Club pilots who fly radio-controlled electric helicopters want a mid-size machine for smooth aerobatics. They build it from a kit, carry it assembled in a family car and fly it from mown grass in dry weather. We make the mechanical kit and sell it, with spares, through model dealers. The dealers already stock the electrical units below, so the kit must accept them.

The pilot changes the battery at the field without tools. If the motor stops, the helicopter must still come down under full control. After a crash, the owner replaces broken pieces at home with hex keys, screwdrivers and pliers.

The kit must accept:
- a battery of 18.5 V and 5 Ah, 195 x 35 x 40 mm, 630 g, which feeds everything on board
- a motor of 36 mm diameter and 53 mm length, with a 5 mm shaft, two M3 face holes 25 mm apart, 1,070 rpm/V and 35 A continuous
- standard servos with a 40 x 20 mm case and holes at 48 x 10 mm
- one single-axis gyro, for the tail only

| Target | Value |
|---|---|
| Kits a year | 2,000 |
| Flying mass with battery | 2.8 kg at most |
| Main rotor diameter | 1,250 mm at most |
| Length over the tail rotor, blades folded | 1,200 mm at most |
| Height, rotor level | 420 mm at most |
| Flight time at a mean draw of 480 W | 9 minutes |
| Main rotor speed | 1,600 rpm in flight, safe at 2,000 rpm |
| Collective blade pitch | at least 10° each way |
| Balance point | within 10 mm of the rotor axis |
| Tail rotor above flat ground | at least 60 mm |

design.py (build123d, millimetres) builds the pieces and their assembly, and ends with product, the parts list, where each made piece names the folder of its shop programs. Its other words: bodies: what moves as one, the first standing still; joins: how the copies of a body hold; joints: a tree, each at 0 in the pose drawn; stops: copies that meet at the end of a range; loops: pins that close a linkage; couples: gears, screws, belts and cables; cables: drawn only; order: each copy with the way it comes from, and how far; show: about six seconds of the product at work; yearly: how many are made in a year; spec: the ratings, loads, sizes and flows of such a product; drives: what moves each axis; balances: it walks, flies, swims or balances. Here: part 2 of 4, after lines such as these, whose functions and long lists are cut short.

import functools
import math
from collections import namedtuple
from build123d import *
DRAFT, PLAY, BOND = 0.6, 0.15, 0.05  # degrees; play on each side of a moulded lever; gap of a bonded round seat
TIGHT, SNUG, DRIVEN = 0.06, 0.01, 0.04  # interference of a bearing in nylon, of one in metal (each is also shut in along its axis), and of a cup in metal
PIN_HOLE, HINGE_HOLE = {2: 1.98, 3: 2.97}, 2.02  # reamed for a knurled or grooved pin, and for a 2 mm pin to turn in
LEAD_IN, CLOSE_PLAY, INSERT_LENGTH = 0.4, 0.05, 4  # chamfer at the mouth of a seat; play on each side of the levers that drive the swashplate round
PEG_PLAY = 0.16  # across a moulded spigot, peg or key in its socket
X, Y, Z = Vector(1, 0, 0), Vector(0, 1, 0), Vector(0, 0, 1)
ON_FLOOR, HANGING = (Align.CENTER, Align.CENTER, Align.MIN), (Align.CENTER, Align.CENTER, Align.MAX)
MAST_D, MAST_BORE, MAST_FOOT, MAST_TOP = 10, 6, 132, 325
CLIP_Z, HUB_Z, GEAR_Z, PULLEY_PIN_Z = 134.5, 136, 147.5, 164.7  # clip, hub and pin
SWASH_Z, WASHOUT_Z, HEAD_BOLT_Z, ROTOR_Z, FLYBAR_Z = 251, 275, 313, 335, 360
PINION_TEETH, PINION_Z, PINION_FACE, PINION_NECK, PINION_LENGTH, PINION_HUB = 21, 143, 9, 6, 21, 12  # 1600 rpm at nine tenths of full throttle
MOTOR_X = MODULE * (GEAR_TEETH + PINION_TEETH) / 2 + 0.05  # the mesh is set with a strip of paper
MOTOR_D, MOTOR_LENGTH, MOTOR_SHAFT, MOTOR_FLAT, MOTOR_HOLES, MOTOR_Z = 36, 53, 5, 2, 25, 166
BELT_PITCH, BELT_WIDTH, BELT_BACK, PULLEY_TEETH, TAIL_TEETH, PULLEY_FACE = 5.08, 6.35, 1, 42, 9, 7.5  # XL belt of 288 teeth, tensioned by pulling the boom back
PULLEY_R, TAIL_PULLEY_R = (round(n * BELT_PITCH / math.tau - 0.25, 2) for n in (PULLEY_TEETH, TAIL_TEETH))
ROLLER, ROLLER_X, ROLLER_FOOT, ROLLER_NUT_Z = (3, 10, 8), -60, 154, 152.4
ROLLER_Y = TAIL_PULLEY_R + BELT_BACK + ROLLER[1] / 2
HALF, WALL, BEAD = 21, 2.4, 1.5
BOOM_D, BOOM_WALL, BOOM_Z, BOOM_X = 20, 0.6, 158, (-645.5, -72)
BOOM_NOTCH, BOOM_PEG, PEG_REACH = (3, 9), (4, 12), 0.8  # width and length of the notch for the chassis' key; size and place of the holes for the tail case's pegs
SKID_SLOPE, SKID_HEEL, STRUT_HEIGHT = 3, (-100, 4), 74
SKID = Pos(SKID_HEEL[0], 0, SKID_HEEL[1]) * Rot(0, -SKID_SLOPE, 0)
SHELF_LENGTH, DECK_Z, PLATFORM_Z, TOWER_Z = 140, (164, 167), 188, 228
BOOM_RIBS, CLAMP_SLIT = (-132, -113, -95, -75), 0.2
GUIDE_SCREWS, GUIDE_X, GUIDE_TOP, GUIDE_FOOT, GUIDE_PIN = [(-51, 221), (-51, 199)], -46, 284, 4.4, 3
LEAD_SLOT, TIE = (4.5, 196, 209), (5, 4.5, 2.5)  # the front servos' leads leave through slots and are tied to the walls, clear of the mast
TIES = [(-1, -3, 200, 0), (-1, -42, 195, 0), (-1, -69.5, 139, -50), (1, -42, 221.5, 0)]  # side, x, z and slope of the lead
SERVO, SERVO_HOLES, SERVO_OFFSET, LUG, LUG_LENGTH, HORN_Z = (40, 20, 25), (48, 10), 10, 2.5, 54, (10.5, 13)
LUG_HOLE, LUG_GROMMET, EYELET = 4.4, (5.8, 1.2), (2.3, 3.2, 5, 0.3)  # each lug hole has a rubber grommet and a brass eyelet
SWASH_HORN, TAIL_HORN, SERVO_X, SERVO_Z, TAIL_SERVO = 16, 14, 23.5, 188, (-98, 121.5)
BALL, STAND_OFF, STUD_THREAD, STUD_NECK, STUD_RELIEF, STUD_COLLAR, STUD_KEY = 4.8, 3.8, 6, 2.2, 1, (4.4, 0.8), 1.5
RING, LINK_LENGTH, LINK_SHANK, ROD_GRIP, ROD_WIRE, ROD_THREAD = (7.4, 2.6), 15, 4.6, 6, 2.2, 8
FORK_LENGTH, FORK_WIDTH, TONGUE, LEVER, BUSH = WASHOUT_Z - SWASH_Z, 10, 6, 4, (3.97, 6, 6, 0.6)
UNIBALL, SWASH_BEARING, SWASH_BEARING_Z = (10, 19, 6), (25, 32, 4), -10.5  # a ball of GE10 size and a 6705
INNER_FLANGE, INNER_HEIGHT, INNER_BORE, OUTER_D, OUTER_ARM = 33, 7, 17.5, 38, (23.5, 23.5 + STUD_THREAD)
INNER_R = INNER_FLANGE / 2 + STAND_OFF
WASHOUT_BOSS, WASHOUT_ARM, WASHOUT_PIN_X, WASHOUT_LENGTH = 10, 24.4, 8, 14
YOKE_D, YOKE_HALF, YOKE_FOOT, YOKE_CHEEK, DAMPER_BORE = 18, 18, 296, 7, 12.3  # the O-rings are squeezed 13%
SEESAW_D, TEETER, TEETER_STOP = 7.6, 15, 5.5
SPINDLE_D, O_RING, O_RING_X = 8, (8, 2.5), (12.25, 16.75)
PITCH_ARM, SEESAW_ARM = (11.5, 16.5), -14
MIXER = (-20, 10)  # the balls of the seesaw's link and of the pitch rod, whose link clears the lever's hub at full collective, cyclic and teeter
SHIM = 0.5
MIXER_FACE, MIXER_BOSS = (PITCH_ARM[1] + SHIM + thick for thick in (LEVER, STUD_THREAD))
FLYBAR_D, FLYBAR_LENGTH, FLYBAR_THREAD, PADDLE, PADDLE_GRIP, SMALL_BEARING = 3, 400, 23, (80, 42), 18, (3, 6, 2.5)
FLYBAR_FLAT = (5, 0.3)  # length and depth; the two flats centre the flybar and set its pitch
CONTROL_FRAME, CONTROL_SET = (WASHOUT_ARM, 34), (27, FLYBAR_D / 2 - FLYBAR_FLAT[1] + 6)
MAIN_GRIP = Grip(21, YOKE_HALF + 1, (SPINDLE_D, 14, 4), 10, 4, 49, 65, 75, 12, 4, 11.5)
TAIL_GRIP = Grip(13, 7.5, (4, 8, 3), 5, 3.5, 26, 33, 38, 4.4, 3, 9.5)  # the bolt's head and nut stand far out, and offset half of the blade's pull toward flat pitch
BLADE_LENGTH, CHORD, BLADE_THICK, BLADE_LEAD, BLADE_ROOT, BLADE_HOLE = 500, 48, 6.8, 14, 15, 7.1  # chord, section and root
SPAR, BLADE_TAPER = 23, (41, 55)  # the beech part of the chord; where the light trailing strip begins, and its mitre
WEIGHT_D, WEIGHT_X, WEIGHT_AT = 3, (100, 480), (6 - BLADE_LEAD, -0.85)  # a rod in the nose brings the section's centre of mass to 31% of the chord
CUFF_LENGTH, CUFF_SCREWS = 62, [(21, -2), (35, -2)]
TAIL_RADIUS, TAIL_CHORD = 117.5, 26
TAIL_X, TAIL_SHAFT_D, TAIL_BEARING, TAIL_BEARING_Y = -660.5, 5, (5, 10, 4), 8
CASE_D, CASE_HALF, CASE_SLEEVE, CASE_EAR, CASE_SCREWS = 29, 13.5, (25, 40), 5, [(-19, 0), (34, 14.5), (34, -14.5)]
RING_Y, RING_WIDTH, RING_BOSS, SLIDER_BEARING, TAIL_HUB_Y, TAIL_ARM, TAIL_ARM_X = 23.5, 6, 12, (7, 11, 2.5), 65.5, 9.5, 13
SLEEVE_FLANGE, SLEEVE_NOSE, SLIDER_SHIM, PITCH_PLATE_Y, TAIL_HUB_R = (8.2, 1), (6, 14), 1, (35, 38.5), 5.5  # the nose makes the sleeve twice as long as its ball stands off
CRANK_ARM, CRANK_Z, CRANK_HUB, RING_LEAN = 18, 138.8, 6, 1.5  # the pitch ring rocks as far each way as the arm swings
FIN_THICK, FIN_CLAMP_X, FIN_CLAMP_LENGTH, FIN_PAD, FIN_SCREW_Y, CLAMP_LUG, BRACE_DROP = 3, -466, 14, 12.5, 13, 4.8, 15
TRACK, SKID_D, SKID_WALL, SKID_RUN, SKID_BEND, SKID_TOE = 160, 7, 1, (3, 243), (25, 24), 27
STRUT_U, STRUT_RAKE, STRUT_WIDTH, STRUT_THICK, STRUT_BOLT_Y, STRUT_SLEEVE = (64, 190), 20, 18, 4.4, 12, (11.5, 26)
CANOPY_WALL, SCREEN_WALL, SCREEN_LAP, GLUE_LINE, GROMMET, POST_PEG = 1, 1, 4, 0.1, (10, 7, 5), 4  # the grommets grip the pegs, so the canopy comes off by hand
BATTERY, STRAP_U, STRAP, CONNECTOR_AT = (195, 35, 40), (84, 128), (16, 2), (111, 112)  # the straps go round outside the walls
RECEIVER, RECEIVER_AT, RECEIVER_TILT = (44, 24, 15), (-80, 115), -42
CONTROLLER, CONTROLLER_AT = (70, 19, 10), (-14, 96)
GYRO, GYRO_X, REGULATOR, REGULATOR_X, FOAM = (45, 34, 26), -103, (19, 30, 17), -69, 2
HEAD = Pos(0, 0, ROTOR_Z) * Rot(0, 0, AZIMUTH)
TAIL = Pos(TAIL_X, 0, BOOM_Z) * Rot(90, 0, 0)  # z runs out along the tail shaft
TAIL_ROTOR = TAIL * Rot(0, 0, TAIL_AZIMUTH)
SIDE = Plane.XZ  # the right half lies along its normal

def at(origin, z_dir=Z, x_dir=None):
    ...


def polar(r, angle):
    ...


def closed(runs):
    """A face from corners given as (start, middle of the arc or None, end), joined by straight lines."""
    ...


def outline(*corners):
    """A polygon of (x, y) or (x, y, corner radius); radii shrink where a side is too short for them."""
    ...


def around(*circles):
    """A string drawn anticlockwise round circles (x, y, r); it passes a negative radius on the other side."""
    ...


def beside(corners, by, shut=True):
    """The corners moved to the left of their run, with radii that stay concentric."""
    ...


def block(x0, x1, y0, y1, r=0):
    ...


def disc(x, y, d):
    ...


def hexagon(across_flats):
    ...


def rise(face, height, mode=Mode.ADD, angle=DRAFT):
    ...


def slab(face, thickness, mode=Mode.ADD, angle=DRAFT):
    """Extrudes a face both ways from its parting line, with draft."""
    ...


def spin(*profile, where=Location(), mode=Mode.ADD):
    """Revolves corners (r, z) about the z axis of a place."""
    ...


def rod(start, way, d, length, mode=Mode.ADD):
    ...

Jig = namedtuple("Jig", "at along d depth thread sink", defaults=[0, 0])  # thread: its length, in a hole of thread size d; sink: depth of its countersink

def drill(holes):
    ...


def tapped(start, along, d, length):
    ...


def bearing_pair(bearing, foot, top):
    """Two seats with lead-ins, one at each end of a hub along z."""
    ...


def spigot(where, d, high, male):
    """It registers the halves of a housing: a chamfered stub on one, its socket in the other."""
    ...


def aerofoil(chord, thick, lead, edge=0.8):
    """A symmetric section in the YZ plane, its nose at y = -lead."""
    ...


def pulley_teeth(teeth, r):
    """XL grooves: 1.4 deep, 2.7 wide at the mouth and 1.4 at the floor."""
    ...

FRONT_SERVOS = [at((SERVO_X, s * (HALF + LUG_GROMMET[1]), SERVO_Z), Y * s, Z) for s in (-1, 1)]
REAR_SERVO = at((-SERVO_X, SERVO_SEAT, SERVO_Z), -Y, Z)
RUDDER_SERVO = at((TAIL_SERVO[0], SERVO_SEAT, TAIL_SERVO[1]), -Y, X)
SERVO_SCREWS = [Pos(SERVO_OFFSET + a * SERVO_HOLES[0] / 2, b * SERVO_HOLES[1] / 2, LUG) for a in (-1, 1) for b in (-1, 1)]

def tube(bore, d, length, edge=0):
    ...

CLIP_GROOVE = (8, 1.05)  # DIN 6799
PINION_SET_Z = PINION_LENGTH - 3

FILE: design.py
def make_belt():
    """About the mast, at the boom's height; the right strand twists up to the top of the tail pulley."""
    inner, mid, half = TAIL_PULLEY_R, TAIL_PULLEY_R + BELT_BACK / 2, BELT_WIDTH / 2
    start, end, roller = BOOM_X[1], TAIL_X + 20, ROLLER[1] / 2
    loop = lambda out: around((0, 0, PULLEY_R + out), (ROLLER_X, ROLLER_Y, out - BELT_BACK - roller), (start - 20, 0, inner + out), (ROLLER_X, -ROLLER_Y, out - BELT_BACK - roller))
    with BuildPart() as belt:  # its back only, without the teeth
        extrude((loop(BELT_BACK) - loop(0)) & block(start, 50, -50, 50), half, both=True)
        extrude(SIDE * ((around((TAIL_X, 0, inner + BELT_BACK), (end + 9, 0, inner + BELT_BACK)) - around((TAIL_X, 0, inner), (end + 9, 0, inner))) & block(TAIL_X - 20, end, -20, 20)), half, both=True)
        for s in (-1, 1):
            loft([Pos(start + (end - start) * k / 6, 0, 0) * Rot(-15 * k, 0, 0) * (Plane.YZ * block(s * mid - BELT_BACK / 2, s * mid + BELT_BACK / 2, -half, half)) for k in range(7)])
    return belt.part


# Links

STUD_TOP = BALL / 2 - 0.35


def make_ball_stud(pin=0):
    """The ball's centre at the origin, the thread toward -z. The guide stud runs on as a pin."""
    r, neck, collar = BALL / 2, STUD_NECK / 2, STUD_COLLAR[1] - STAND_OFF
    top = math.sqrt(r * r - (GUIDE_PIN / 2) ** 2) if pin else STUD_TOP
    line = lambda *points: [(Vector(p), None, Vector(p)) for p in points]
    foot = -STAND_OFF - STUD_THREAD
    profile = line((0, foot), (0.95, foot), (1.25, foot + 0.3), (1.25, -STAND_OFF - STUD_RELIEF), (0.95, -STAND_OFF - STUD_RELIEF), (0.95, -STAND_OFF), (STUD_COLLAR[0] / 2, -STAND_OFF), (STUD_COLLAR[0] / 2, collar), (neck, collar))
    profile += [(Vector(neck, -math.sqrt(r * r - neck * neck)), Vector(r, 0), Vector(math.sqrt(r * r - top * top), top))]
    profile += line((GUIDE_PIN / 2, pin), (0, pin)) if pin else line((0, top))
    with BuildPart() as stud:
        revolve(Plane.XZ * closed(profile), Axis.Z)
        extrude(Pos(0, 0, pin or top) * hexagon(STUD_KEY), -1.5, mode=Mode.SUBTRACT)
        drill([Jig((0, 0, pin or top), (0, 0, -1), STUD_KEY, 2)])
    return stud.part


GUIDE_REACH = 19


def make_guide_stud():
    return make_ball_stud(GUIDE_REACH)


def eye(x=0):
    """The ring that snaps over a ball."""
    with Locations((x, 0)):
        Cylinder(RING[0] / 2, RING[1])
        Sphere(BALL / 2 + 0.03, mode=Mode.SUBTRACT)
        Cylinder(BALL / 2 - 0.15, 2 * RING[1], mode=Mode.SUBTRACT)


LINK_HOLES = [tapped((LINK_LENGTH, 0, 0), -X, 2.5, ROD_GRIP + 1)]


def make_ball_link(moulded=False):
    with BuildPart() as link:
        spin((0, 3), (1.2, 3), (1.2, 3.8), (LINK_SHANK / 2 - 0.3, 6.5), (LINK_SHANK / 2, LINK_LENGTH), (0, LINK_LENGTH), where=at((0, 0, 0), X, Y))
        eye()
        if moulded:
            rod((LINK_LENGTH, 0, 0), -X, 1.8, ROD_GRIP + 1.5, Mode.SUBTRACT)
        else:
            drill(LINK_HOLES)
    return link.part


def make_double_link():
    length = math.hypot(FLYBAR_Z - ROTOR_Z, MIXER[0] - SEESAW_ARM)
    with BuildPart() as link:
        extrude(block(3, length - 3, -1.7, 1.7), 1.1, both=True)
        eye()
        eye(length)
    return link.part


FORK_HOLES = [Jig((FORK_LENGTH, -FORK_WIDTH / 2, 0), (0, 1, 0), PIN_HOLE[2], FORK_WIDTH + 1)]


def make_fork_link(moulded=False):
    gap, root, tip, side = TONGUE / 2 + CLOSE_PLAY, FORK_LENGTH - 4.2, FORK_LENGTH + 2.4, FORK_WIDTH / 2
    half = [(3, 1.6), (root - 7, 2.3, 4), (root - 2, side, 3), (tip, side), (tip, gap + 0.3), (tip - 0.3, gap), (root, gap, 0.4)]
    with BuildPart() as link:
        slab(outline(*((x, -y, *r) for x, y, *r in half), *half[::-1]), 4.4)
        extrude(SIDE * outline((0, -1.1), (6, -1.1), (root - 3, -2.2), (tip, -2.2, 2), (tip, 2.2, 2), (root - 3, 2.2), (6, 1.1), (0, 1.1)), FORK_WIDTH, both=True, mode=Mode.INTERSECT)
        eye()
        if not moulded:
            drill(FORK_HOLES)
    return link.part


def threaded_wire(length, wire, d, thread):
    with BuildPart() as piece:
        spin((0, 0), (d / 2, 0), (d / 2, thread), (wire / 2, thread), (wire / 2, length - thread), (d / 2, length - thread), (d / 2, length), (0, length))
    return piece.part


def make_pivot_bush():
    d, length, flange, thick = BUSH
    with BuildPart() as bush:
        spin((1.3, 0), (d / 2, 0), (d / 2, length), (flange / 2, length), (flange / 2, length + thick), (1.3, length + thick))
    return bush.part


# Swashplate, about the centre of its balls

INNER_HOLES = [tapped((*polar(INNER_FLANGE / 2, a), 0), (*polar(-1, a), 0), 2.5, STUD_THREAD + 2.2) for a in range(0, 360, 90)]
INNER_SPIGOT, SWASH_SHOULDER = (SWASH_BEARING[0] - BOND) / 2, SWASH_BEARING_Z + SWASH_BEARING[2]
INNER_OUTSIDE = [(INNER_SPIGOT - 0.3, SWASH_BEARING_Z), (INNER_SPIGOT, SWASH_BEARING_Z + 0.3), (INNER_SPIGOT, SWASH_SHOULDER), (13.5, SWASH_SHOULDER),
                 (13.5, -INNER_HEIGHT / 2), (INNER_FLANGE / 2, -INNER_HEIGHT / 2), (INNER_FLANGE / 2, INNER_HEIGHT / 2 - 0.5), (INNER_FLANGE / 2 - 0.5, INNER_HEIGHT / 2)]


def make_swash_inner_ring():
    seat, top = (UNIBALL[1] - DRIVEN) / 2, INNER_HEIGHT / 2
    with BuildPart() as ring:
        spin(*INNER_OUTSIDE, (seat + 0.3, top), (seat, top - 0.3), (seat, -UNIBALL[2] / 2), (INNER_BORE / 2, -UNIBALL[2] / 2), (INNER_BORE / 2, SWASH_BEARING_Z))
        drill(INNER_HOLES)
    return ring.part


SWASH_INPUTS, OUTER_LIP, OUTER_SEAT = (-60, 60, 180), (14.8, 2.2), SWASH_BEARING[1] - TIGHT
KEEPERS = [polar(18, a) for a in SWASH_INPUTS]  # three screws and washers hold the bearing up against the lip
OUTER_HOLES = [tapped((*polar(OUTER_ARM[1], a), 0), Vector(polar(-1, a)), 2.5, STUD_THREAD + 1) for a in SWASH_INPUTS] + [Jig((x, y, SWASH_BEARING_Z), (0, 0, 1), 1.7, 6.7) for x, y in KEEPERS]


def arm_relief(angle):
    """The wedge under an arm's tip, where the servo rod's link passes at full cyclic."""
    tip, foot = OUTER_ARM[1], SWASH_BEARING_Z
    return Rot(0, 0, angle) * Solid.extrude(Plane.XZ.offset(-6) * outline((tip - 2.5, foot), (tip + 1, foot), (tip + 1, foot + 8.5)), -Y * 12)


def make_swash_outer_ring(moulded=False):
    foot, (lip, thick), seat = SWASH_BEARING_Z, OUTER_LIP, OUTER_SEAT / 2
    with BuildPart() as ring:
        rise(Pos(0, 0, foot) * disc(0, 0, OUTER_D), SWASH_BEARING[2] + thick)
        for a, keeper in zip(SWASH_INPUTS, KEEPERS):
            arm, post = Pos(0, 0, foot) * Rot(0, 0, a), block(OUTER_ARM[0] - 0.08, OUTER_ARM[1] + 0.08, -2.8, 2.8, 0.6)
            extrude([arm * outline((17, -6), (OUTER_ARM[1], -2.9, 0.5), (OUTER_ARM[1], 2.9, 0.5), (17, 6)), arm * post], 3)
            rise(Pos(0, 0, 3) * arm * post, -foot)
            rise(Pos(0, 0, foot) * disc(*keeper, 5.4), SWASH_BEARING[2] + thick)
            add(arm_relief(a), mode=Mode.SUBTRACT)
        spin((0, foot), (seat + LEAD_IN, foot), (seat - 0.25, foot + LEAD_IN + 0.25), (seat - 0.35, SWASH_SHOULDER), (lip, SWASH_SHOULDER), (lip + 0.05, SWASH_SHOULDER + thick), (0, SWASH_SHOULDER + thick), mode=Mode.SUBTRACT)
        if not moulded:
            rod((0, 0, foot), Z, OUTER_SEAT, SWASH_BEARING[2], Mode.SUBTRACT)
            drill(OUTER_HOLES)
    return ring.part


# Washout

WASHOUT_HOLES = [Jig((0, s * WASHOUT_BOSS, 0), (0, -s, 0), 3.5, INSERT_LENGTH + 1.5) for s in (-1, 1)]  # for the inserts that the pivot bushes are drawn against
WASHOUT_HOLES += [Jig((x, 0, WASHOUT_LENGTH / 2), (0, 0, -1), d, WASHOUT_LENGTH + 0.5, sink=LEAD_IN) for x, d in ((-WASHOUT_PIN_X, 2.04), (WASHOUT_PIN_X, 2.04), (0, MAST_D + 0.05))]


def make_washout_block(moulded=False):
    with BuildPart() as slider:
        slab(around((WASHOUT_PIN_X, 0, 2.8), (0, 0, 7.8), (-WASHOUT_PIN_X, 0, 2.8), (0, 0, 7.8)), WASHOUT_LENGTH)
        rod((0, -WASHOUT_BOSS, 0), Y, 7.4, 2 * WASHOUT_BOSS)
        slab(disc(0, 0, MAST_D - 0.6), WASHOUT_LENGTH + 1, Mode.SUBTRACT, -DRAFT)
        if not moulded:
            drill(WASHOUT_HOLES)
    return slider.part


PIVOT_HUB, WASHOUT_Y = BUSH[1] - 2 * CLOSE_PLAY, WASHOUT_BOSS + BUSH[1] / 2
ARM_HOLES = [Jig((0, WASHOUT_Y + PIVOT_HUB / 2, 0), (0, -1, 0), 4, PIVOT_HUB + 0.5, sink=0.3), tapped((WASHOUT_ARM, WASHOUT_Y, 0), -X, 2.5, STUD_THREAD + 0.7),
             Jig((-INNER_R, -TONGUE / 2, 0), (0, 1, 0), HINGE_HOLE, TONGUE + 0.5)]


def make_washout_arm(moulded=False):
    near, far, crank, t = WASHOUT_Y - LEVER / 2, WASHOUT_Y + LEVER / 2, 4.2 - INNER_R, TONGUE / 2 - 0.1
    with BuildPart() as arm:
        slab(outline((WASHOUT_ARM - 3, near), (WASHOUT_ARM - 3, far), (crank, far, 6), (crank, t, 0.5), (-INNER_R, t), (-INNER_R, -t), (crank + 4, -t, 3), (crank + 4, near, 2)), 4.2)
        rod((0, WASHOUT_Y - PIVOT_HUB / 2, 0), Y, 7.5, PIVOT_HUB)
        rod((WASHOUT_ARM, WASHOUT_Y, 0), -X, 5, STUD_THREAD + 3.5)
        rod((-INNER_R, -TONGUE / 2, 0), Y, 4.8, TONGUE)
        if not moulded:
            drill(ARM_HOLES)
    return arm.part


# Head, about the middle of the spindle: the blades lie along x, the flybar along y

SEESAW_Z, CHEEK = FLYBAR_Z - ROTOR_Z, (YOKE_CHEEK + PLAY, YOKE_CHEEK + PLAY + LEVER)
DAMPER_FLOOR, YOKE_BOSS = O_RING_X[0] - O_RING[1] / 2, 9.5
CHEEK_BOSS = YOKE_CHEEK + BUSH[1] - CLOSE_PLAY
YOKE_HOLES = [Jig((-CHEEK_BOSS, 0, SEESAW_Z), (1, 0, 0), 4, 2 * CHEEK_BOSS + 0.5), *(Jig((s * WASHOUT_PIN_X, 0, YOKE_FOOT - ROTOR_Z), (0, 0, 1), PIN_HOLE[2], 6.5, sink=0.3) for s in (-1, 1)),
              Jig((0, -YOKE_BOSS, HEAD_BOLT_Z - ROTOR_Z), (0, 1, 0), 3.1, 2 * YOKE_BOSS + 0.5), Jig((0, 0, YOKE_FOOT - ROTOR_Z), (0, 0, 1), MAST_D + 0.02, MAST_TOP - YOKE_FOOT + 0.5)]


def make_yoke(moulded=False):
    foot, bolt = YOKE_FOOT - ROTOR_Z, HEAD_BOLT_Z - ROTOR_Z
    with BuildPart() as yoke:
        for s in (-1, 1):
            slab(SIDE * block(*sorted((s * CHEEK[0], s * CHEEK[1])), 0, SEESAW_Z + 8), 12)
        extrude(Plane.YZ * around((0, 0, 5.9), (0, SEESAW_Z, 5.2)), 20, both=True, mode=Mode.INTERSECT)
        rod((-YOKE_HALF, 0, 0), X, YOKE_D, 2 * YOKE_HALF)
        spin((0, foot), (8.3, foot), (8.3, -4), (0, -4))
        stop = SEESAW_Z - SEESAW_D / 2 / math.cos(math.radians(TEETER)) - TEETER_STOP * math.tan(math.radians(TEETER))
        slab(SIDE * block(-1.4, 1.4, 7, stop + 0.06), 2 * TEETER_STOP)  # the seesaw comes down on this web
        for s in (-1, 1):
            spin((0, foot), (2.9, foot), (2.9, foot + 9, 2.5), (0, foot + 11), where=Pos(s * WASHOUT_PIN_X, 0, 0))
            spin((0, 0), (3.9, 0), (3.7, YOKE_BOSS), (0, YOKE_BOSS), where=at((0, 0, bolt), Y * s))
            rod((s * CHEEK_BOSS, 0, SEESAW_Z), X * -s, 7.5, LEVER)
            spin((0, 0), (5.1, 0), (5.22, DAMPER_FLOOR), (DAMPER_BORE / 2, DAMPER_FLOOR), (DAMPER_BORE / 2 + 0.07, YOKE_HALF - 0.7), (DAMPER_BORE / 2 + 0.5, YOKE_HALF), (0, YOKE_HALF),
                 where=at((0, 0, 0), X * s), mode=Mode.SUBTRACT)
        spin((0, foot), (MAST_D / 2 + LEAD_IN, foot), (4.85, foot + LEAD_IN + 0.15), (4.55, MAST_TOP - ROTOR_Z + 0.6), (0, MAST_TOP - ROTOR_Z + 3.2), mode=Mode.SUBTRACT)
        if not moulded:
            drill(YOKE_HOLES)
    return yoke.part


def stack(grip):
    """Where a grip's inner bearing, outer bearing, shim, thrust bearing and washer begin."""
    outer = grip.start + grip.bearing[2] + grip.land
    return grip.start, outer, outer + grip.bearing[2], outer + grip.bearing[2] + SHIM, outer + grip.bearing[2] + SHIM + grip.thrust


SPINDLE_HALF = stack(MAIN_GRIP)[-1]
SPINDLE_HOLES = [tapped((0, 0, s * SPINDLE_HALF), Z * -s, 5, 10) for s in (-1, 1)]


def make_spindle():
    with BuildPart() as spindle:
        add(tube(0, SPINDLE_D, 2 * SPINDLE_HALF, 0.4).moved(Pos(0, 0, -SPINDLE_HALF)))
        drill(SPINDLE_HOLES)
    return spindle.part


DAMPER_SPACER, GRIP_SPACER = (8.1, 11, O_RING_X[1] - O_RING_X[0] - O_RING[1]), (8.1, 10, MAIN_GRIP.start - YOKE_HALF)


def make_damper_spacer():
    return tube(*DAMPER_SPACER)


def grip_barrel(grip):
    spin((0, grip.start), (grip.d / 2 - 0.6, grip.start), (grip.d / 2, grip.start + 0.6), (grip.d / 2, grip.end), (0, grip.end), where=at((0, 0, 0), X, Y))
    extrude(around((0, 0, grip.d), (grip.fork, 0, grip.d / 2 + 1), (grip.bolt_x, 0, grip.end - grip.bolt_x), (grip.fork, 0, grip.d / 2 + 1)), grip.d, both=True, mode=Mode.INTERSECT)
    slab(disc(grip.bolt_x, 0, 2 * grip.bolt + 3), 2 * grip.seat + 3)


def grip_hollows(grip):
    inner, outer, shim = stack(grip)[:3]
    seat, land = (grip.bearing[1] - TIGHT) / 2, grip.bearing[1] / 2 - 0.8
    spin((0, inner), (seat + LEAD_IN, inner), (seat, inner + LEAD_IN), (seat, inner + grip.bearing[2]), (land, inner + grip.bearing[2]), (land + 0.1, outer), (seat, outer), (seat, shim),
         (seat + 0.13, shim + LEAD_IN), (seat + 0.33, grip.end), (0, grip.end), where=at((0, 0, 0), X, Y), mode=Mode.SUBTRACT)
    extrude(SIDE * block(grip.fork, grip.end + 2, -grip.gap / 2, grip.gap / 2, 0.6), grip.d, both=True, mode=Mode.SUBTRACT)
    rod((grip.bolt_x, 0, -grip.d), Z, grip.bolt + 0.1, 2 * grip.d, Mode.SUBTRACT)
    rod((grip.bolt_x, 0, grip.seat), Z, 1.5 * grip.bolt + 1.4, 3, Mode.SUBTRACT)
    extrude(Pos(grip.bolt_x, 0, -grip.seat) * hexagon(1.5 * grip.bolt + 1.1), -3, mode=Mode.SUBTRACT)


MAIN_GRIP_HOLES = [Jig((0, -PITCH_ARM[1], 0), (0, 1, 0), 4, PITCH_ARM[1] - PITCH_ARM[0] + 0.5)]  # for the insert of the mixing lever's screw


def make_main_grip(moulded=False):
    near, far = PITCH_ARM
    with BuildPart() as grip:
        grip_barrel(MAIN_GRIP)
        slab(outline((0, 0.1 - far), (18, 0.1 - far, 14), (36, -8.5), (19.6, -8.5), (16, -near - 0.1, 3), (0, -near - 0.1)), 5.6)
        rod((0, -far, 0), Y, 8, far - near)
        grip_hollows(MAIN_GRIP)
        if not moulded:
            drill(MAIN_GRIP_HOLES)
    return grip.part


MIXER_TOP = STUD_THREAD - LEVER / 2
MIXER_HOLES = [tapped((x, 0, MIXER_TOP), -Z, 2.5, STUD_THREAD + 1) for x in MIXER]


def make_mixing_lever(moulded=False):
    """It turns on two ball bearings."""
    with BuildPart() as lever:
        slab(around((MIXER[0], 0, 2.9), (0, 0, 4.9), (MIXER[1], 0, 2.9), (0, 0, 4.9)), LEVER)
        for x, d in ((MIXER[0], 5.4), (0, 9.4), (MIXER[1], 5.4)):
            rise(Pos(0, 0, LEVER / 2) * disc(x, 0, d), MIXER_TOP - LEVER / 2)
        bearing_pair(SMALL_BEARING, -LEVER / 2, MIXER_TOP)
        if moulded:
            with Locations(*((x, 0) for x in MIXER)):
                Hole(0.9)
        else:
            drill(MIXER_HOLES)
    return lever.part


SEESAW_HOLES = [Jig((-YOKE_CHEEK, 0, 0), (1, 0, 0), 3.5, 2 * YOKE_CHEEK + 0.5)] + [tapped((s * SEESAW_ARM, -s * MIXER_BOSS, 0), Y * s, 2.5, STUD_THREAD + 1) for s in (-1, 1)]


def make_seesaw(moulded=False):
    floor, seat = MIXER_FACE - SMALL_BEARING[2], (SMALL_BEARING[1] - TIGHT) / 2
    with BuildPart() as seesaw:
        rod((-YOKE_CHEEK, 0, 0), X, 7, 2 * YOKE_CHEEK)
        for s in (-1, 1):
            end = at((0, 0, 0), Y * -s, Z)
            spin((0, 0), (SEESAW_D / 2, 0), (SEESAW_D / 2, 13), (4.6, 15), (4.6, MIXER_FACE), (0, MIXER_FACE), where=end)
            slab(block(*sorted((0, s * SEESAW_ARM)), *sorted((-s * (MIXER_FACE - 0.1), -s * (MIXER_FACE - LEVER + 0.1)))), 4.2)
            rod((s * SEESAW_ARM, -s * MIXER_BOSS, 0), Y * s, 5.6, STUD_THREAD)
        for s in (-1, 1):
            spin((0, 0), (1.75, 0), (1.95, floor), (seat, floor), (seat, MIXER_FACE - LEAD_IN), (seat + LEAD_IN, MIXER_FACE), (0, MIXER_FACE), where=at((0, 0, 0), Y * s, Z), mode=Mode.SUBTRACT)
        if not moulded:
            drill(SEESAW_HOLES)
    return seesaw.part


CONTROL_HOLES = [h for s in (-1, 1) for h in (Jig((0, s * (CONTROL_FRAME[1] + 1), 0), (0, -s, 0), FLYBAR_D, CONTROL_FRAME[1] - MIXER_FACE + 1.5), Jig((0, s * CONTROL_SET[0], CONTROL_SET[1]), (0, 0, -1), 3, CONTROL_SET[1] + 1.1, CONTROL_SET[1] + 0.3),
                                              tapped((s * CONTROL_FRAME[0], 0, 0), X * -s, 2.5, STUD_THREAD + 1))]


def make_control_frame(moulded=False):
    x, y = CONTROL_FRAME
    with BuildPart() as frame:
        slab(block(0.1 - x, x - 0.1, -y, y, 9), 4.4)
        slab(block(4.1 - x, x - 4.1, 4 - y, y - 4, 5), 6, Mode.SUBTRACT, -DRAFT)
        for s in (-1, 1):
            spin((0, MIXER_FACE), (2.1, MIXER_FACE), (2.1, MIXER_FACE + 0.6), (3.5, MIXER_FACE + 2), (3.5, y + 1), (0, y + 1), where=at((0, 0, 0), Y * s, Z))
            rise(disc(0, s * CONTROL_SET[0], 6), CONTROL_SET[1])
            rod((s * x, 0, 0), X * -s, 5.6, STUD_THREAD)
            rod((0, s * MIXER_FACE, 0), Y * s, 2.6, y, Mode.SUBTRACT)
        if not moulded:
            drill(CONTROL_HOLES)
    return frame.part


FLYBAR_FLATS = [FLYBAR_LENGTH / 2 + s * CONTROL_SET[0] for s in (-1, 1)]


def make_flybar():
    length, deep = FLYBAR_FLAT
    with BuildPart() as bar:
        add(tube(0, FLYBAR_D, FLYBAR_LENGTH, 0.3))
        with Locations(*((FLYBAR_D / 2, 0, z) for z in FLYBAR_FLATS)):
            Box(2 * deep, FLYBAR_D, length, mode=Mode.SUBTRACT)
    return bar.part


PADDLE_HOLES = [tapped((0, 0, 0), X, 3, PADDLE_GRIP + 1)]
PADDLE_X = FLYBAR_LENGTH / 2 - PADDLE_GRIP


def make_paddle(moulded=False):
    span, chord = PADDLE
    with BuildPart() as paddle:
        extrude(aerofoil(chord, 4.2, 12), span, dir=X)
        extrude(outline((0.5, -13), (span - 0.5, -13, 8), (span - 6, chord - 11, 8), (8, chord - 11, 6), (0.5, 5, 6)), 5, both=True, mode=Mode.INTERSECT)
        spin((0, 0), (3.1, 0), (3.1, 21, 6), (1, 30), (0, 30), where=at((0, 0, 0), X, Y))
        if moulded:
            spin((0, 0), (1.2, 0), (1, 19.5), (0, 19.5), where=at((0, 0, 0), X, Y), mode=Mode.SUBTRACT)
        else:
            drill(PADDLE_HOLES)
    return paddle.part


# The root, at the 1300 N of 2000 rpm: the cuffs alone bear 3700 N on the bush, the beech behind it 1400 N more. Their 2800 mm2 are bonded with epoxy
# to bare wood and bolted through it. Blades are paired by mass and by their balance along the span.
BLADE_SECTION, SPAR_EDGE = (CHORD, BLADE_THICK, BLADE_LEAD, 1), SPAR - BLADE_LEAD
BLADE_PLAN = [(-BLADE_ROOT, -BLADE_LEAD - 0.5, BLADE_LEAD + 0.5), (BLADE_LENGTH, -BLADE_LEAD - 0.5), (BLADE_LENGTH, SPAR_EDGE), (-BLADE_ROOT, SPAR_EDGE, SPAR_EDGE - 0.5)]
GROOVE_R, GROOVE_X = WEIGHT_D / 2 + BOND, (WEIGHT_X[0] - 0.2, WEIGHT_X[1] + 0.2)


def blade_stock(mode=Mode.ADD):
    extrude(Pos(-BLADE_ROOT - 1, 0, 0) * aerofoil(*BLADE_SECTION), BLADE_LENGTH + BLADE_ROOT + 1, dir=X, mode=mode)


def weight_groove():
    """Routed from below; it stops short of the tip, so the weight can't be flung out."""
    y, z = WEIGHT_AT
    groove = Solid.extrude(Pos(0, y, z + GROOVE_R) * around(*((x, 0, GROOVE_R) for x in GROOVE_X)), -Z * BLADE_THICK)
    return groove.fillet(WEIGHT_D / 2, groove.faces().sort_by(Axis.Z)[-1].edges())


def make_main_blade():
    """The spar, about its bolt; the leading edge is toward -y. The round root lets it fold in the grip."""
    with BuildPart() as blade:
        blade_stock()
        extrude(outline(*BLADE_PLAN), BLADE_THICK, both=True, mode=Mode.INTERSECT)
        add(weight_groove(), mode=Mode.SUBTRACT)
        Hole(BLADE_HOLE / 2)
        with Locations(*CUFF_SCREWS):
            Hole(1.3)
    return blade.part


def make_trailing_strip():
    start, mitre = BLADE_TAPER
    with BuildPart() as strip:
        blade_stock()
        extrude(outline((start, SPAR_EDGE), (BLADE_LENGTH, SPAR_EDGE), (BLADE_LENGTH, SPAR_EDGE + CHORD), (start + CHORD * math.tan(math.radians(mitre)), SPAR_EDGE + CHORD)), BLADE_THICK, both=True, mode=Mode.INTERSECT)
    return strip.part


def make_blade_weight():
    return tube(0, WEIGHT_D, WEIGHT_X[1] - WEIGHT_X[0])


def weight_filler():
    """Resin closes the groove, flush with the blade."""
    with BuildPart() as resin:
        add(weight_groove())
        blade_stock(Mode.INTERSECT)
        split(bisect_by=Plane.XY.offset(WEIGHT_AT[1] - 0.5), keep=Keep.BOTTOM)
        rod((WEIGHT_X[0], *WEIGHT_AT), X, WEIGHT_D, WEIGHT_X[1] - WEIGHT_X[0], Mode.SUBTRACT)
    return resin.part


def blade_cuff(side):
    end, top, flat = 0.3 - BLADE_ROOT, MAIN_GRIP.gap / 2, CUFF_SCREWS[-1][0] + 5
    with BuildPart() as cuff:
        rise(Pos(0, 0, side * 1.5) * outline((end, -11, 10.5), (CUFF_LENGTH, -11, 8), (CUFF_LENGTH, SPAR_EDGE - 0.2, 8), (end, SPAR_EDGE - 0.2, 8.5)), side * (top - 1.5), angle=3)
        extrude(SIDE * outline((flat, side * (top + 0.01)), (CUFF_LENGTH + 1, side * 4.5), (CUFF_LENGTH + 1, side * 8), (flat, side * 8)), 12, both=True, mode=Mode.SUBTRACT)
        blade_stock(Mode.SUBTRACT)
        Hole(BLADE_HOLE / 2)
        with Locations(*CUFF_SCREWS):
            Hole(1.35)
    return cuff.part


BLADE_BUSH = (MAIN_GRIP.bolt + 0.1, BLADE_HOLE - 2 * BOND, MAIN_GRIP.gap - 0.4)  # spreads the bolt's pull over the wood and both cuffs


def make_blade_bush():
    return tube(*BLADE_BUSH)


def make_upper_cuff():
    return blade_cuff(1)


def make_lower_cuff():
    return blade_cuff(-1)


# Tail, about the tail shaft: x forward, y up, z out toward the rotor

RING_BALL = polar(RING_BOSS + STAND_OFF, -90 - RING_LEAN)
CRANK_PIVOT, CRANK_FOOT = (CRANK_ARM + RING_BALL[0], RING_Y), CRANK_Z - BOOM_Z
BRACKET_FOOT = CRANK_FOOT + CRANK_HUB + SHIM
BRACKET = 4
CASE_HOLES = [Jig((CRANK_PIVOT[0], BRACKET_FOOT, CRANK_PIVOT[1]), (0, 1, 0), 3.1, BRACKET + 0.5)]


CASE_SPIGOT = (4.6, 1.4)

def tail_case(ear, male):
    sleeve, reach = CASE_SLEEVE
    seat, width, boom = (TAIL_BEARING[1] - TIGHT) / 2, TAIL_BEARING[2], BOOM_X[0] - TAIL_X
    spin((0, 0), (CASE_D / 2, 0), (CASE_D / 2 - 0.15, 11.4, 3), (7.6, 11.4), (7.5, CASE_HALF), (0, CASE_HALF))
    rod((5, 0, 0), X, sleeve, reach - 5)
    for x, y in CASE_SCREWS:
        rise(around((x, y, 3.6), (x if y else -13, y * 0.6, 4.4)), 3)
        rise(disc(x, y, 6.6), ear)
    split(bisect_by=Plane.XY.offset(CLAMP_SLIT / 2))
    spin((0, 0), (CASE_D / 2 - 2.3, 0), (CASE_D / 2 - 2.45, 9.1, 1), (7.4, 9.1), (7.3, TAIL_BEARING_Y), (seat + LEAD_IN, TAIL_BEARING_Y), (seat, TAIL_BEARING_Y + LEAD_IN), (seat, TAIL_BEARING_Y + width),
         (4, TAIL_BEARING_Y + width), (4, CASE_HALF), (0, CASE_HALF), mode=Mode.SUBTRACT)
    spin((0, 7.4), (9, 7.4), (9, boom), (BOOM_D / 2, boom), (BOOM_D / 2, reach), (0, reach), where=at((0, 0, 0), X, Y), mode=Mode.SUBTRACT)
    spigot(at((boom + BOOM_PEG[1], 0, BOOM_D / 2 + 0.5), -Z), BOOM_PEG[0] - PEG_PLAY, PEG_REACH + 0.5, male=True)
    spigot(at((*CASE_SCREWS[0], CLAMP_SLIT / 2), -Z if male else Z), *CASE_SPIGOT, male)
    for x, y in CASE_SCREWS:
        spin((0, -CASE_SPIGOT[1]), (1.35, -CASE_SPIGOT[1]), (1.35, 0), (1.35 + ear / 100, ear), (0, ear), where=Pos(x, y, 0), mode=Mode.SUBTRACT)


def make_right_tail_case(moulded=False):
    x, z = CRANK_PIVOT
    with BuildPart() as case:
        rise(block(x - 4.5, x + 4.5, BRACKET_FOOT - 0.2, BRACKET_FOOT + BRACKET + 0.2, 0.8), z + 5)
        extrude(SIDE * around((x, 0, 6), (x, z, 4)), 30, both=True, mode=Mode.INTERSECT)
        tail_case(CASE_EAR, male=False)
        if not moulded:
            drill(CASE_HOLES)
    return case.part


def make_left_tail_case():
    with BuildPart() as case:
        tail_case(CASE_HALF, male=True)
        mirror(about=Plane.XY, mode=Mode.REPLACE)
    return case.part


TAIL_SHAFT_Z = (-TAIL_BEARING_Y - TAIL_BEARING[2], TAIL_HUB_Y + TAIL_HUB_R)
TAIL_SHAFT_HOLES = [Jig((0, TAIL_SHAFT_D / 2, z - TAIL_SHAFT_Z[0]), (0, -1, 0), d, depth) for z, d, depth in ((0, 2.05, TAIL_SHAFT_D + 0.5), (TAIL_HUB_Y, 3.1, 0.75))]  # the pulley's pin; a dimple for the hub's set screw


def make_tail_shaft():
    with BuildPart() as shaft:
        add(tube(0, TAIL_SHAFT_D, TAIL_SHAFT_Z[1] - TAIL_SHAFT_Z[0], 0.3))
        drill(TAIL_SHAFT_HOLES)
    return shaft.part


TAIL_PULLEY_HOLES = [Jig((0, -TAIL_PULLEY_R, 0), (0, 1, 0), PIN_HOLE[2], 2 * TAIL_PULLEY_R + 1)]


def pulley_flange():
    face, end = PULLEY_FACE / 2, TAIL_BEARING_Y - CLAMP_SLIT / 2  # the bearings stay free when the case is drawn shut
    spin((0, face), (8.5, face), (8.5, face + 1.2), (4.5, face + 1.6), (3.3, face + 2.4), (3.3, end), (0, end))
    Hole(TAIL_SHAFT_D / 2 - 0.02)


def make_tail_pulley(moulded=False):
    with BuildPart() as pulley:
        extrude(pulley_teeth(TAIL_TEETH, TAIL_PULLEY_R), PULLEY_FACE / 2, both=True)
        pulley_flange()
        if not moulded:
            drill(TAIL_PULLEY_HOLES)
    return pulley.part


def make_tail_pulley_flange():
    with BuildPart() as flange:
        pulley_flange()
    return flange.part


SLEEVE_START, SLEEVE_BORE = RING_Y - RING_WIDTH / 2 - SLEEVE_FLANGE[1], TAIL_SHAFT_D + 0.05
SLEEVE_THREAD = (RING_Y + RING_WIDTH / 2 + 0.2 - SLEEVE_START, PITCH_PLATE_Y[1] - SLEEVE_START)
SLEEVE_LENGTH = SLEEVE_THREAD[1] + SLEEVE_NOSE[1]
SLEEVE_OUTSIDE = [(SLEEVE_FLANGE[0] / 2, 0), (SLEEVE_FLANGE[0] / 2, SLEEVE_FLANGE[1]), (SLIDER_BEARING[0] / 2, SLEEVE_FLANGE[1]), (SLIDER_BEARING[0] / 2, SLEEVE_THREAD[1]),
                  (SLEEVE_NOSE[0] / 2, SLEEVE_THREAD[1] + 0.5), (SLEEVE_NOSE[0] / 2, SLEEVE_LENGTH)]


def make_slider_sleeve():
    """Screwed into the pitch plate, it clamps the inner rings of both bearings."""
    with BuildPart() as sleeve:
        spin((SLEEVE_BORE / 2, 0), *SLEEVE_OUTSIDE, (SLEEVE_BORE / 2, SLEEVE_LENGTH))
    return sleeve.part


RING_HOLES = [tapped((0, -RING_BOSS, 0), Y, 2.5, STUD_THREAD + 2.2)]


def make_pitch_ring(moulded=False):
    with BuildPart() as ring:
        slab(disc(0, 0, SLIDER_BEARING[1] + 4), RING_WIDTH)
        rod((0, -RING_BOSS, 0), Y, 5.2, STUD_THREAD)
        bearing_pair(SLIDER_BEARING, -RING_WIDTH / 2, RING_WIDTH / 2)
        if moulded:
            rod((0, -RING_BOSS, 0), Y, 1.8, 5, Mode.SUBTRACT)
        else:
            drill(RING_HOLES)
    return ring.part


TAIL_BALL, PLATE_PIN = TAIL_ARM + STAND_OFF, TAIL_HUB_Y - FORK_LENGTH - PITCH_PLATE_Y[0]
PLATE_NOSE, PLATE_TOP = RING_Y + RING_WIDTH / 2 + SLIDER_SHIM - PITCH_PLATE_Y[0], PITCH_PLATE_Y[1] - PITCH_PLATE_Y[0]
PITCH_PLATE_HOLES = [tapped((0, 0, PLATE_NOSE), Z, SLIDER_BEARING[0], PLATE_TOP - PLATE_NOSE + 1.2),
                     *(Jig((s * (TAIL_ARM_X + TONGUE / 2), s * TAIL_BALL, PLATE_PIN), (-s, 0, 0), HINGE_HOLE, TONGUE + 0.5) for s in (-1, 1))]


def make_pitch_plate(moulded=False):
    with BuildPart() as plate:
        extrude(around((TAIL_ARM_X, TAIL_BALL, 4), (0, 0, 6.2), (-TAIL_ARM_X, -TAIL_BALL, 4), (0, 0, 6.2)), 3)
        spin((0, PLATE_NOSE), (5.4, PLATE_NOSE), (5.5, 0), (5.5, PLATE_TOP), (0, PLATE_TOP))
        for s in (-1, 1):
            rise(Pos(s * TAIL_ARM_X, s * TAIL_BALL, 3) * block(0.05 - TONGUE / 2, TONGUE / 2 - 0.05, -2.2, 2.2, 0.5), PLATE_PIN - 3)
            rod((s * TAIL_ARM_X - TONGUE / 2, s * TAIL_BALL, PLATE_PIN), X, 4.3, TONGUE)
        spin((0, PLATE_NOSE), (3.1, PLATE_NOSE), (2.95, PLATE_TOP), (0, PLATE_TOP), mode=Mode.SUBTRACT)
        if not moulded:
            drill(PITCH_PLATE_HOLES)
    return plate.part


CRANK_SOCKET = RING_BALL[1] - CRANK_FOOT
CRANK_HOLES = [tapped((0, RING_Y, 0), Z, 2.5, STUD_THREAD + 1), Jig((-CRANK_ARM, 0, CRANK_SOCKET - 1.5), (0, 0, 1), BALL + 0.1, 3.5)]


def make_bellcrank(moulded=False):
    """About its pivot, lying as in the helicopter: an eye for the pitch ring's ball aft, the pushrod's arm under the boom."""
    socket = CRANK_SOCKET
    with BuildPart() as crank:
        rise(around((0, 0, 4), (0, RING_Y, 2.9)), LEVER)
        rise(Pos(0, 0, LEVER) * disc(0, RING_Y, 5.4), STUD_THREAD - LEVER)
        extrude(Pos(0, 0, socket - 1.1) * outline((0, -3.4), (0, 3.4), (3 - CRANK_ARM, 2), (3 - CRANK_ARM, -2)), 2.2)
        rise(disc(0, 0, 9.4), CRANK_HUB)
        with Locations((-CRANK_ARM, 0, socket)):
            Cylinder(RING[0] / 2, 3)
            Hole(BALL / 2 - 0.3)
        bearing_pair(SMALL_BEARING, 0, CRANK_HUB)
        if not moulded:
            drill(CRANK_HOLES)
    return crank.part


TAIL_HUB_HALF, TAIL_SHOULDER = stack(TAIL_GRIP)[-1], TAIL_GRIP.start - 0.2  # end play for the moulded grip; the blade's pull takes it up
TAIL_HUB_SIDE = [(TAIL_GRIP.bearing[0] / 2 - 0.2, TAIL_HUB_HALF), (TAIL_GRIP.bearing[0] / 2, TAIL_HUB_HALF - 0.2), (TAIL_GRIP.bearing[0] / 2, TAIL_SHOULDER), (2.6, TAIL_SHOULDER), (2.6, 6.8), (TAIL_HUB_R, 4.5)]
TAIL_HUB_ENDS = [tapped((0, 0, s * TAIL_HUB_HALF), Z * -s, 2.5, 6.5) for s in (-1, 1)]
TAIL_HUB_HOLES = [Jig((-TAIL_HUB_R, 0, 0), (1, 0, 0), TAIL_SHAFT_D, 2 * TAIL_HUB_R + 0.5), Jig((0, TAIL_HUB_R, 0), (0, -1, 0), 3, TAIL_HUB_R, TAIL_HUB_R - 1)]


def make_tail_hub():
    with BuildPart() as hub:
        spin((0, TAIL_HUB_HALF), *TAIL_HUB_SIDE, *((r, -z) for r, z in TAIL_HUB_SIDE[::-1]), (0, -TAIL_HUB_HALF))
        drill(TAIL_HUB_ENDS + TAIL_HUB_HOLES)
    return hub.part


TAIL_GRIP_HOLES = [tapped((TAIL_ARM_X, TAIL_ARM, 0), -Y, 2.5, STUD_THREAD + 1.5)]


def make_tail_grip(moulded=False):
    with BuildPart() as grip:
        grip_barrel(TAIL_GRIP)
        spin((0, 4), (3.2, 4), (2.5, TAIL_ARM), (0, TAIL_ARM), where=at((TAIL_ARM_X, 0, 0), Y))
        grip_hollows(TAIL_GRIP)
        if not moulded:
            drill(TAIL_GRIP_HOLES)
    return grip.part


def make_tail_blade():
    """About its bolt; the leading edge is toward -y."""
    span = TAIL_RADIUS - TAIL_GRIP.bolt_x
    with BuildPart() as blade:
        extrude(aerofoil(TAIL_CHORD, 3.2, 8), span + 1, dir=X)
        extrude(outline((2, -4), (17, -9, 10), (span, -9, 5), (span - 3, TAIL_CHORD - 7, 4), (26, TAIL_CHORD - 7, 15), (2, 4)), 4, both=True, mode=Mode.INTERSECT)
        slab(around((0, 0, 5.4), (12, 0, 2.5)), TAIL_GRIP.gap)
        Hole(TAIL_GRIP.bolt / 2 + 0.05)
    return blade.part


# Bought parts; a bearing is its two rings, without the balls

SCREW_HEADS = {2.5: (4.5, 2), 3: (5.5, 2.5), 4: (7, 3), 5: (8.5, 4)}


def cap_screw(d, length):
    head, key = SCREW_HEADS[d]
    with BuildPart() as screw:
        spin((0, -length), (0.38 * d, -length), (d / 2, 0.12 * d - length), (d / 2, 0), (head / 2, 0), (head / 2, 0.9 * d), (0.45 * head, d), (0, d))
        extrude(Pos(0, 0, d) * hexagon(key), -0.55 * d, mode=Mode.SUBTRACT)
    return screw.part


def button_screw(d, length):
    head, high, key = {2.5: (4.7, 1.4, 1.5), 3: (5.7, 1.65, 2)}[d]
    with BuildPart() as screw:
        spin((0, -length), (0.38 * d, -length), (d / 2, 0.12 * d - length), (d / 2, 0), (head / 2, 0), (head / 2, 0.15 * high), (0.46 * head, 0.4 * high), (0.2 * head + 0.05, high), (0, high))
        extrude(Pos(0, 0, high) * hexagon(key), -0.6 * high, mode=Mode.SUBTRACT)
    return screw.part


def insert(d):
    """Set into nylon by heat; drawn without its knurl."""
    with BuildPart() as bush:
        Cylinder(d / 2 + 0.5, INSERT_LENGTH, align=HANGING)
        Hole(d / 2)
    return bush.part


def pan_screw(d, length, tapping=True):
    tip, point, head = (0.1 * d, 0.8 * d, 0.95 * d) if tapping else (0.38 * d, 0.12 * d, d)
    with BuildPart() as screw:
        spin((0, -length), (tip, -length), (d / 2, point - length), (d / 2, 0), (head, 0), (head, (0.48 if tapping else 0.38) * d), (0.6 * d, 0.83 * d), (0, 0.83 * d))
        for a in (0, 90):
            with Locations(Pos(0, 0, 0.83 * d) * Rot(0, 0, a)):
                Box(d, 0.22 * d, 0.45 * d, align=HANGING, mode=Mode.SUBTRACT)
    return screw.part


def set_screw(d, length):
    with BuildPart() as screw:
        spin((0, -length), (0.38 * d, -length), (d / 2, 0.12 * d - length), (d / 2, 0), (0, 0))
        extrude(hexagon(d / 2), -0.39 * d, mode=Mode.SUBTRACT)
    return screw.part


def lock_nut(d):
    flats, high, top = {2.5: (5, 2, 2.75), 3: (5.5, 2.4, 4), 4: (7, 3.2, 5)}[d]
    with BuildPart() as nut:
        extrude(hexagon(flats), high)
        spin((0, high), (0.47 * flats, high), (0.4 * flats, top), (0, top))
        Hole(d / 2)
    return nut.part


THIN_NUT = (5.5, 1.5)


def thin_nut():
    with BuildPart() as nut:
        extrude(hexagon(THIN_NUT[0]), THIN_NUT[1])
        Hole(FLYBAR_D / 2)
    return nut.part


def race(bore, d):
    return bore + 0.32 * (d - bore)


def inner_ring(bore, d, width):
    return tube(bore, race(bore, d), width)


def outer_ring(bore, d, width):
    return tube(race(bore, d) + 0.1, d, width)


def thrust_halves(grip):
    """The housing washer with the balls, and the shaft washer."""
    bore, d, _ = grip.bearing
    return tube(bore + 0.2, d, grip.thrust - 1), tube(bore, d - 0.2, 1)


def uniball():
    with BuildPart() as ball:
        Sphere(8)
        Box(20, 20, 9, mode=Mode.INTERSECT)
        Hole(UNIBALL[0] / 2 + 0.02)
    with BuildPart() as ring:
        Cylinder(UNIBALL[1] / 2, UNIBALL[2])
        Sphere(8.03, mode=Mode.SUBTRACT)
    return ball.part, ring.part


def e_clip():
    with BuildPart() as clip:
        add(tube(CLIP_GROOVE[0], 16, 1))
        extrude(outline((0, -3.3), (4, -3.3), (9, -4.5), (9, 4.5), (4, 3.3), (0, 3.3)), 1, mode=Mode.SUBTRACT)
    return clip.part


def o_ring():
    with BuildPart() as ring:
        Torus((O_RING[0] + O_RING[1]) / 2, O_RING[1] / 2)
    return ring.part


def grommet():
    flange, groove, length, bore = (v / 2 for v in (*GROMMET, POST_PEG - 0.5))
    with BuildPart() as ring:
        spin((bore, -length), (flange, -length, 0.8), (flange, -0.9), (groove, -0.9), (groove, 0.9), (flange, 0.9), (flange, length, 0.8), (bore, length))
    return ring.part


def lug_grommet():
    """The lug's face at z = 0."""
    flange, groove, bore, thick = LUG_GROMMET[0] / 2, LUG_HOLE / 2, EYELET[1] / 2, LUG_GROMMET[1]
    with BuildPart() as ring:
        spin((bore, -LUG - thick), (flange, -LUG - thick, 0.4), (flange, -LUG), (groove, -LUG), (groove, 0), (flange, 0), (flange, thick, 0.4), (bore, thick))
    return ring.part


def eyelet():
    bore, d, flange, thick = EYELET
    top = LUG_GROMMET[1]
    with BuildPart() as sleeve:
        spin((bore / 2, -LUG - top), (d / 2, -LUG - top), (d / 2, top), (flange / 2, top), (flange / 2, top + thick), (bore / 2, top + thick))
    return sleeve.part


MOTOR_BASE = 8


def motor_stator():
    with BuildPart() as stator:
        spin((0, 0), (MOTOR_D / 2 - 1, 0), (MOTOR_D / 2, 1), (MOTOR_D / 2, MOTOR_BASE), (14, MOTOR_BASE), (14, MOTOR_LENGTH - 7), (0, MOTOR_LENGTH - 7))
        Hole(MOTOR_SHAFT / 2 + 0.02)
        for s in (-1, 1):
            rod((0, s * MOTOR_HOLES / 2, 0), Z, 3, 4, Mode.SUBTRACT)
    return stator.part


def motor_bell():
    r, top = MOTOR_D / 2, MOTOR_LENGTH
    with BuildPart() as bell:
        spin((0, PINION_Z - MOTOR_Z), (MOTOR_SHAFT / 2, PINION_Z - MOTOR_Z), (MOTOR_SHAFT / 2, top - 6.95), (6, top - 6.95), (6, top - 4), (14.4, top - 5), (14.4, MOTOR_BASE + 0.5), (r, MOTOR_BASE + 0.5),
             (r, top - 4), (r - 5, top), (0, top))
        with Locations((0, 0, top)), PolarLocations(9.5, 6):
            Cylinder(2.8, 6, align=HANGING, mode=Mode.SUBTRACT)
        with Locations((0, -MOTOR_FLAT - 1, PINION_Z + PINION_SET_Z - MOTOR_Z)):
            Box(MOTOR_SHAFT, 2, 6, mode=Mode.SUBTRACT)
    return bell.part


def servo_case():
    """The output at the origin along z, the lugs' undersides on z = 0."""
    length, width, high = SERVO
    x0, x1, top = SERVO_OFFSET - length / 2, SERVO_OFFSET + length / 2, HORN_Z[0] - 2.5
    with BuildPart() as case:
        extrude(block(x0, x1, -width / 2, width / 2, 1.5), top - high)
        extrude(block(SERVO_OFFSET - LUG_LENGTH / 2, SERVO_OFFSET + LUG_LENGTH / 2, 0.75 - width / 2, width / 2 - 0.75, 2), LUG)
        extrude(block(x0 + 0.5, x1 - 0.5, 0.75 - width / 2, width / 2 - 0.75, 4), top)
        rod((0, 0, top), Z, 13, 1.3)
        rod((0, 0, 0), Z, 5.9, HORN_Z[0], Mode.SUBTRACT)
        for screw in SERVO_SCREWS:
            rod(screw.position, -Z, LUG_HOLE, LUG, Mode.SUBTRACT)
    return case.part


SPLINE_D, SPLINE_TOP = 5.8, HORN_Z[1] - 1  # drawn without its teeth


def servo_output():
    with BuildPart() as shaft:
        spin((0, 0.05), (SPLINE_D / 2, 0.05), (SPLINE_D / 2, SPLINE_TOP), (1.25, SPLINE_TOP), (1.25, SPLINE_TOP - 6), (0, SPLINE_TOP - 6))
    return shaft.part


def servo_horn(reach):
    """It points along +y."""
    with BuildPart() as horn:
        extrude(Pos(0, 0, HORN_Z[0]) * around((0, 0, 4.4), (0, reach, 3)), HORN_Z[1] - HORN_Z[0])
        rod((0, 0, HORN_Z[1]), -Z, 9, 3.5)
        rod((0, 0, SPLINE_TOP), -Z, SPLINE_D, 4, Mode.SUBTRACT)
        with Locations((0, 0), (0, reach)):
            Hole(1.3)
    return horn.part


def packet(length, width, high, edge):
    with BuildPart() as body:
        Box(length, width, high, align=ON_FLOOR)
        if edge:
            fillet(body.edges(), edge)
    return body.part


def loop_round(corners, width, thick, head=None):
    with BuildPart() as loop:
        extrude(outline(*beside(corners, -thick)) - outline(*corners), width / 2, both=True)
        if head:
            with Locations(head):
                Box(3.5, 3.5, 4.5)
    return loop.part


def strap(across, high, edge, width, head=None):
    """Round a box or a lead, and the chassis wall that it lies on."""
    return loop_round([(-across / 2, -WALL, 0.3), (across / 2, -WALL, 0.3), (across / 2, high, edge), (-across / 2, high, edge)], width, 1, head)


def battery_strap():
    """Under the shelf, up outside both walls and over the pack."""
    side = [(HALF + BEAD, -WALL - 0.05, 0.1), (HALF + BEAD, 25.5, 5), (BATTERY[1] / 2 + 0.4, BATTERY[2], 3)]
    return loop_round([*side, *((-y, z, r) for y, z, r in side[::-1])], *STRAP)


def rail_tie():
    """Round the chassis' lower rail, the controller and its supply leads; y runs outward from the right wall."""
    far = -2 * HALF - BEAD - 0.1
    return loop_round([(-13.5, far, 0.3), (14.2, far, 0.3), (14.2, BEAD + 0.4, 1), (10.6, 19.8, 3), (1.5, 19.8, 3), (-9.6, 11.4, 3), (-13.5, BEAD + 0.2, 0.3)], TIE[2], 1, (-15.5, -2, 0))


def aerial_tube():
    """Straight through the two struts, drooping behind them."""
    run = STRUT_U[1] - STRUT_U[0]
    with BuildPart() as pipe:
        with BuildLine(Plane.XZ) as path:
            Line((run + 15, 0), (-25, 0))
            TangentArc((-25, 0), (-250, -13), tangent=(-1, 0))
        sweep(Plane.YZ.offset(run + 15) * (disc(0, 0, 3) - disc(0, 0, 2)), path.line)
    return pipe.part


PLUG, MOTOR_PLUG, PLUG_DEPTH = (14, 2.5, 8), (14, 6, 13.5), 5  # three-pin plugs; their bevels key them
PLUGS = [Pos(PLUG_DEPTH - (RECEIVER[0] + PLUG[0]) / 2, 2.6 * (k - 3.5), FOAM + (RECEIVER[2] - PLUG[2]) / 2) for k in range(8)]
GYRO_PLUG = at((-9, (GYRO[1] + PLUG[0]) / 2 - PLUG_DEPTH, 9), Z, -Y)
MOTOR_SOCKET = at(((CONTROLLER[0] + MOTOR_PLUG[0]) / 2 - PLUG_DEPTH, -MOTOR_PLUG[2] / 2, CONTROLLER[2] / 2), Y, -X)
FEED_SOCKET = at((-30, (CONTROLLER[1] + PLUG[0]) / 2 - PLUG_DEPTH, CONTROLLER[2] / 2), X, -Y)


def keyed_plug(size):
    with BuildPart() as plug:
        Box(*size, align=ON_FLOOR)
        chamfer(plug.edges().filter_by(Axis.X).group_by(Axis.Z)[-1], size[1] / 4)
    return plug.part


def socketed(size, edge, plugs):
    with BuildPart() as case:
        add(packet(*size, edge))
        add([place * keyed_plug(plug) for place, plug in plugs], mode=Mode.SUBTRACT)
    return case.part


def receiver():
    return socketed(RECEIVER, 2, [(Pos(0, 0, -FOAM) * plug, PLUG) for plug in PLUGS])


def controller():
    return socketed(CONTROLLER, 3, [(MOTOR_SOCKET, MOTOR_PLUG), (FEED_SOCKET, PLUG)])


def gyro():
    """Its setting panel stands out on the right side, with a slot behind it."""
    with BuildPart() as case:
        add(socketed(GYRO, 7, [(GYRO_PLUG, PLUG)]))
        extrude(SIDE * block(-12, 15, 2, GYRO[2] - 4, 2), GYRO[1] / 2 + 4)
        extrude(SIDE.offset(GYRO[1] / 2 - 3) * block(-16, -12.5, 5, GYRO[2] - 6, 1.5), 4, mode=Mode.SUBTRACT)
    return case.part


def power_connector():
    """Two keyed halves of a 60 A connector, mated."""
    with BuildPart() as plug:
        extrude(Plane.YZ * outline((-8, 0), (8, 0), (8, 5.5), (5.5, 8), (-8, 8)), 9)
        extrude(Plane.YZ * outline((-7, 1), (7, 1), (7, 5), (5, 7), (-7, 7)), -7)
    with BuildPart() as socket:
        extrude(Plane.YZ * outline((-8, 0), (8, 0), (8, 5.5), (5.5, 8), (-8, 8)), -16)
        add(plug.part, mode=Mode.SUBTRACT)
    return plug.part, socket.part


# Where the pieces stand

TWO = [Location(), Rot(0, 0, 180)]
HEADS, TAILS = [HEAD * turn for turn in TWO], [TAIL_ROTOR * turn for turn in TWO]
SWASH, WASHOUTS = Pos(0, 0, SWASH_Z), [Pos(0, 0, WASHOUT_Z - ROTOR_Z) * head for head in HEADS]
SEESAWS = [Pos(0, 0, SEESAW_Z) * head for head in HEADS]
SERVOS = [*FRONT_SERVOS, REAR_SERVO]
HORNS = [FRONT_SERVOS[0], FRONT_SERVOS[1] * Rot(0, 0, 180), REAR_SERVO]
ALL_HORNS = [*((horn, SWASH_HORN) for horn in HORNS), (RUDDER_SERVO, TAIL_HORN)]
MOTOR, GEAR = Pos(MOTOR_X, 0, MOTOR_Z), Pos(0, 0, GEAR_Z)
CRANK = Pos(TAIL_X + CRANK_PIVOT[0], -RING_Y, CRANK_Z)
RING_PLACE = TAIL * Pos(0, 0, RING_Y) * Rot(0, 0, -RING_LEAN)
STRUTS = [SKID * Pos(u, 0, 0) for u in STRUT_U]
SKIDS = [SKID * Pos(0, s * TRACK / 2, 0) for s in (-1, 1)]
FIN_CLAMP = Pos(FIN_CLAMP_X, 0, BOOM_Z)
MIXERS = [head * at((0, LEVER / 2 - MIXER_FACE, 0), -Y, X) for head in HEADS]
BLADES = [head * Pos(MAIN_GRIP.bolt_x, 0, 0) for head in HEADS]
ROLLERS = [Pos(ROLLER_X, s * ROLLER_Y, ROLLER_FOOT) for s in (-1, 1)]
CONTROLLER_SEAT = at((CONTROLLER_AT[0], -HALF, CONTROLLER_AT[1]), -Y, X) * Rot(0, 0, SKID_SLOPE)
CONTROLLER_PLACE, GYRO_PLACE = CONTROLLER_SEAT * Pos(0, 0, FOAM), Pos(GYRO_X, 0, PLATFORM_Z + FOAM)
TIE_SEATS = [at((x, side * HALF, z), Y * side, X) * Rot(0, 0, -side * slope) for side, x, z, slope in TIES]
CONNECTOR_SEAT = at((CONNECTOR_AT[0], -HALF, CONNECTOR_AT[1]), -Y, X)


def along(place, x):
    """On a grip's axis, x from the middle, with z pointing outward."""
    return place * at((x, 0, 0), X, Y)


def stud(place, face, way):
    return place * at(Vector(face) + Vector(way) * STAND_OFF, way)


HORN_BODIES = ["right horn", "left horn", "rear horn"]
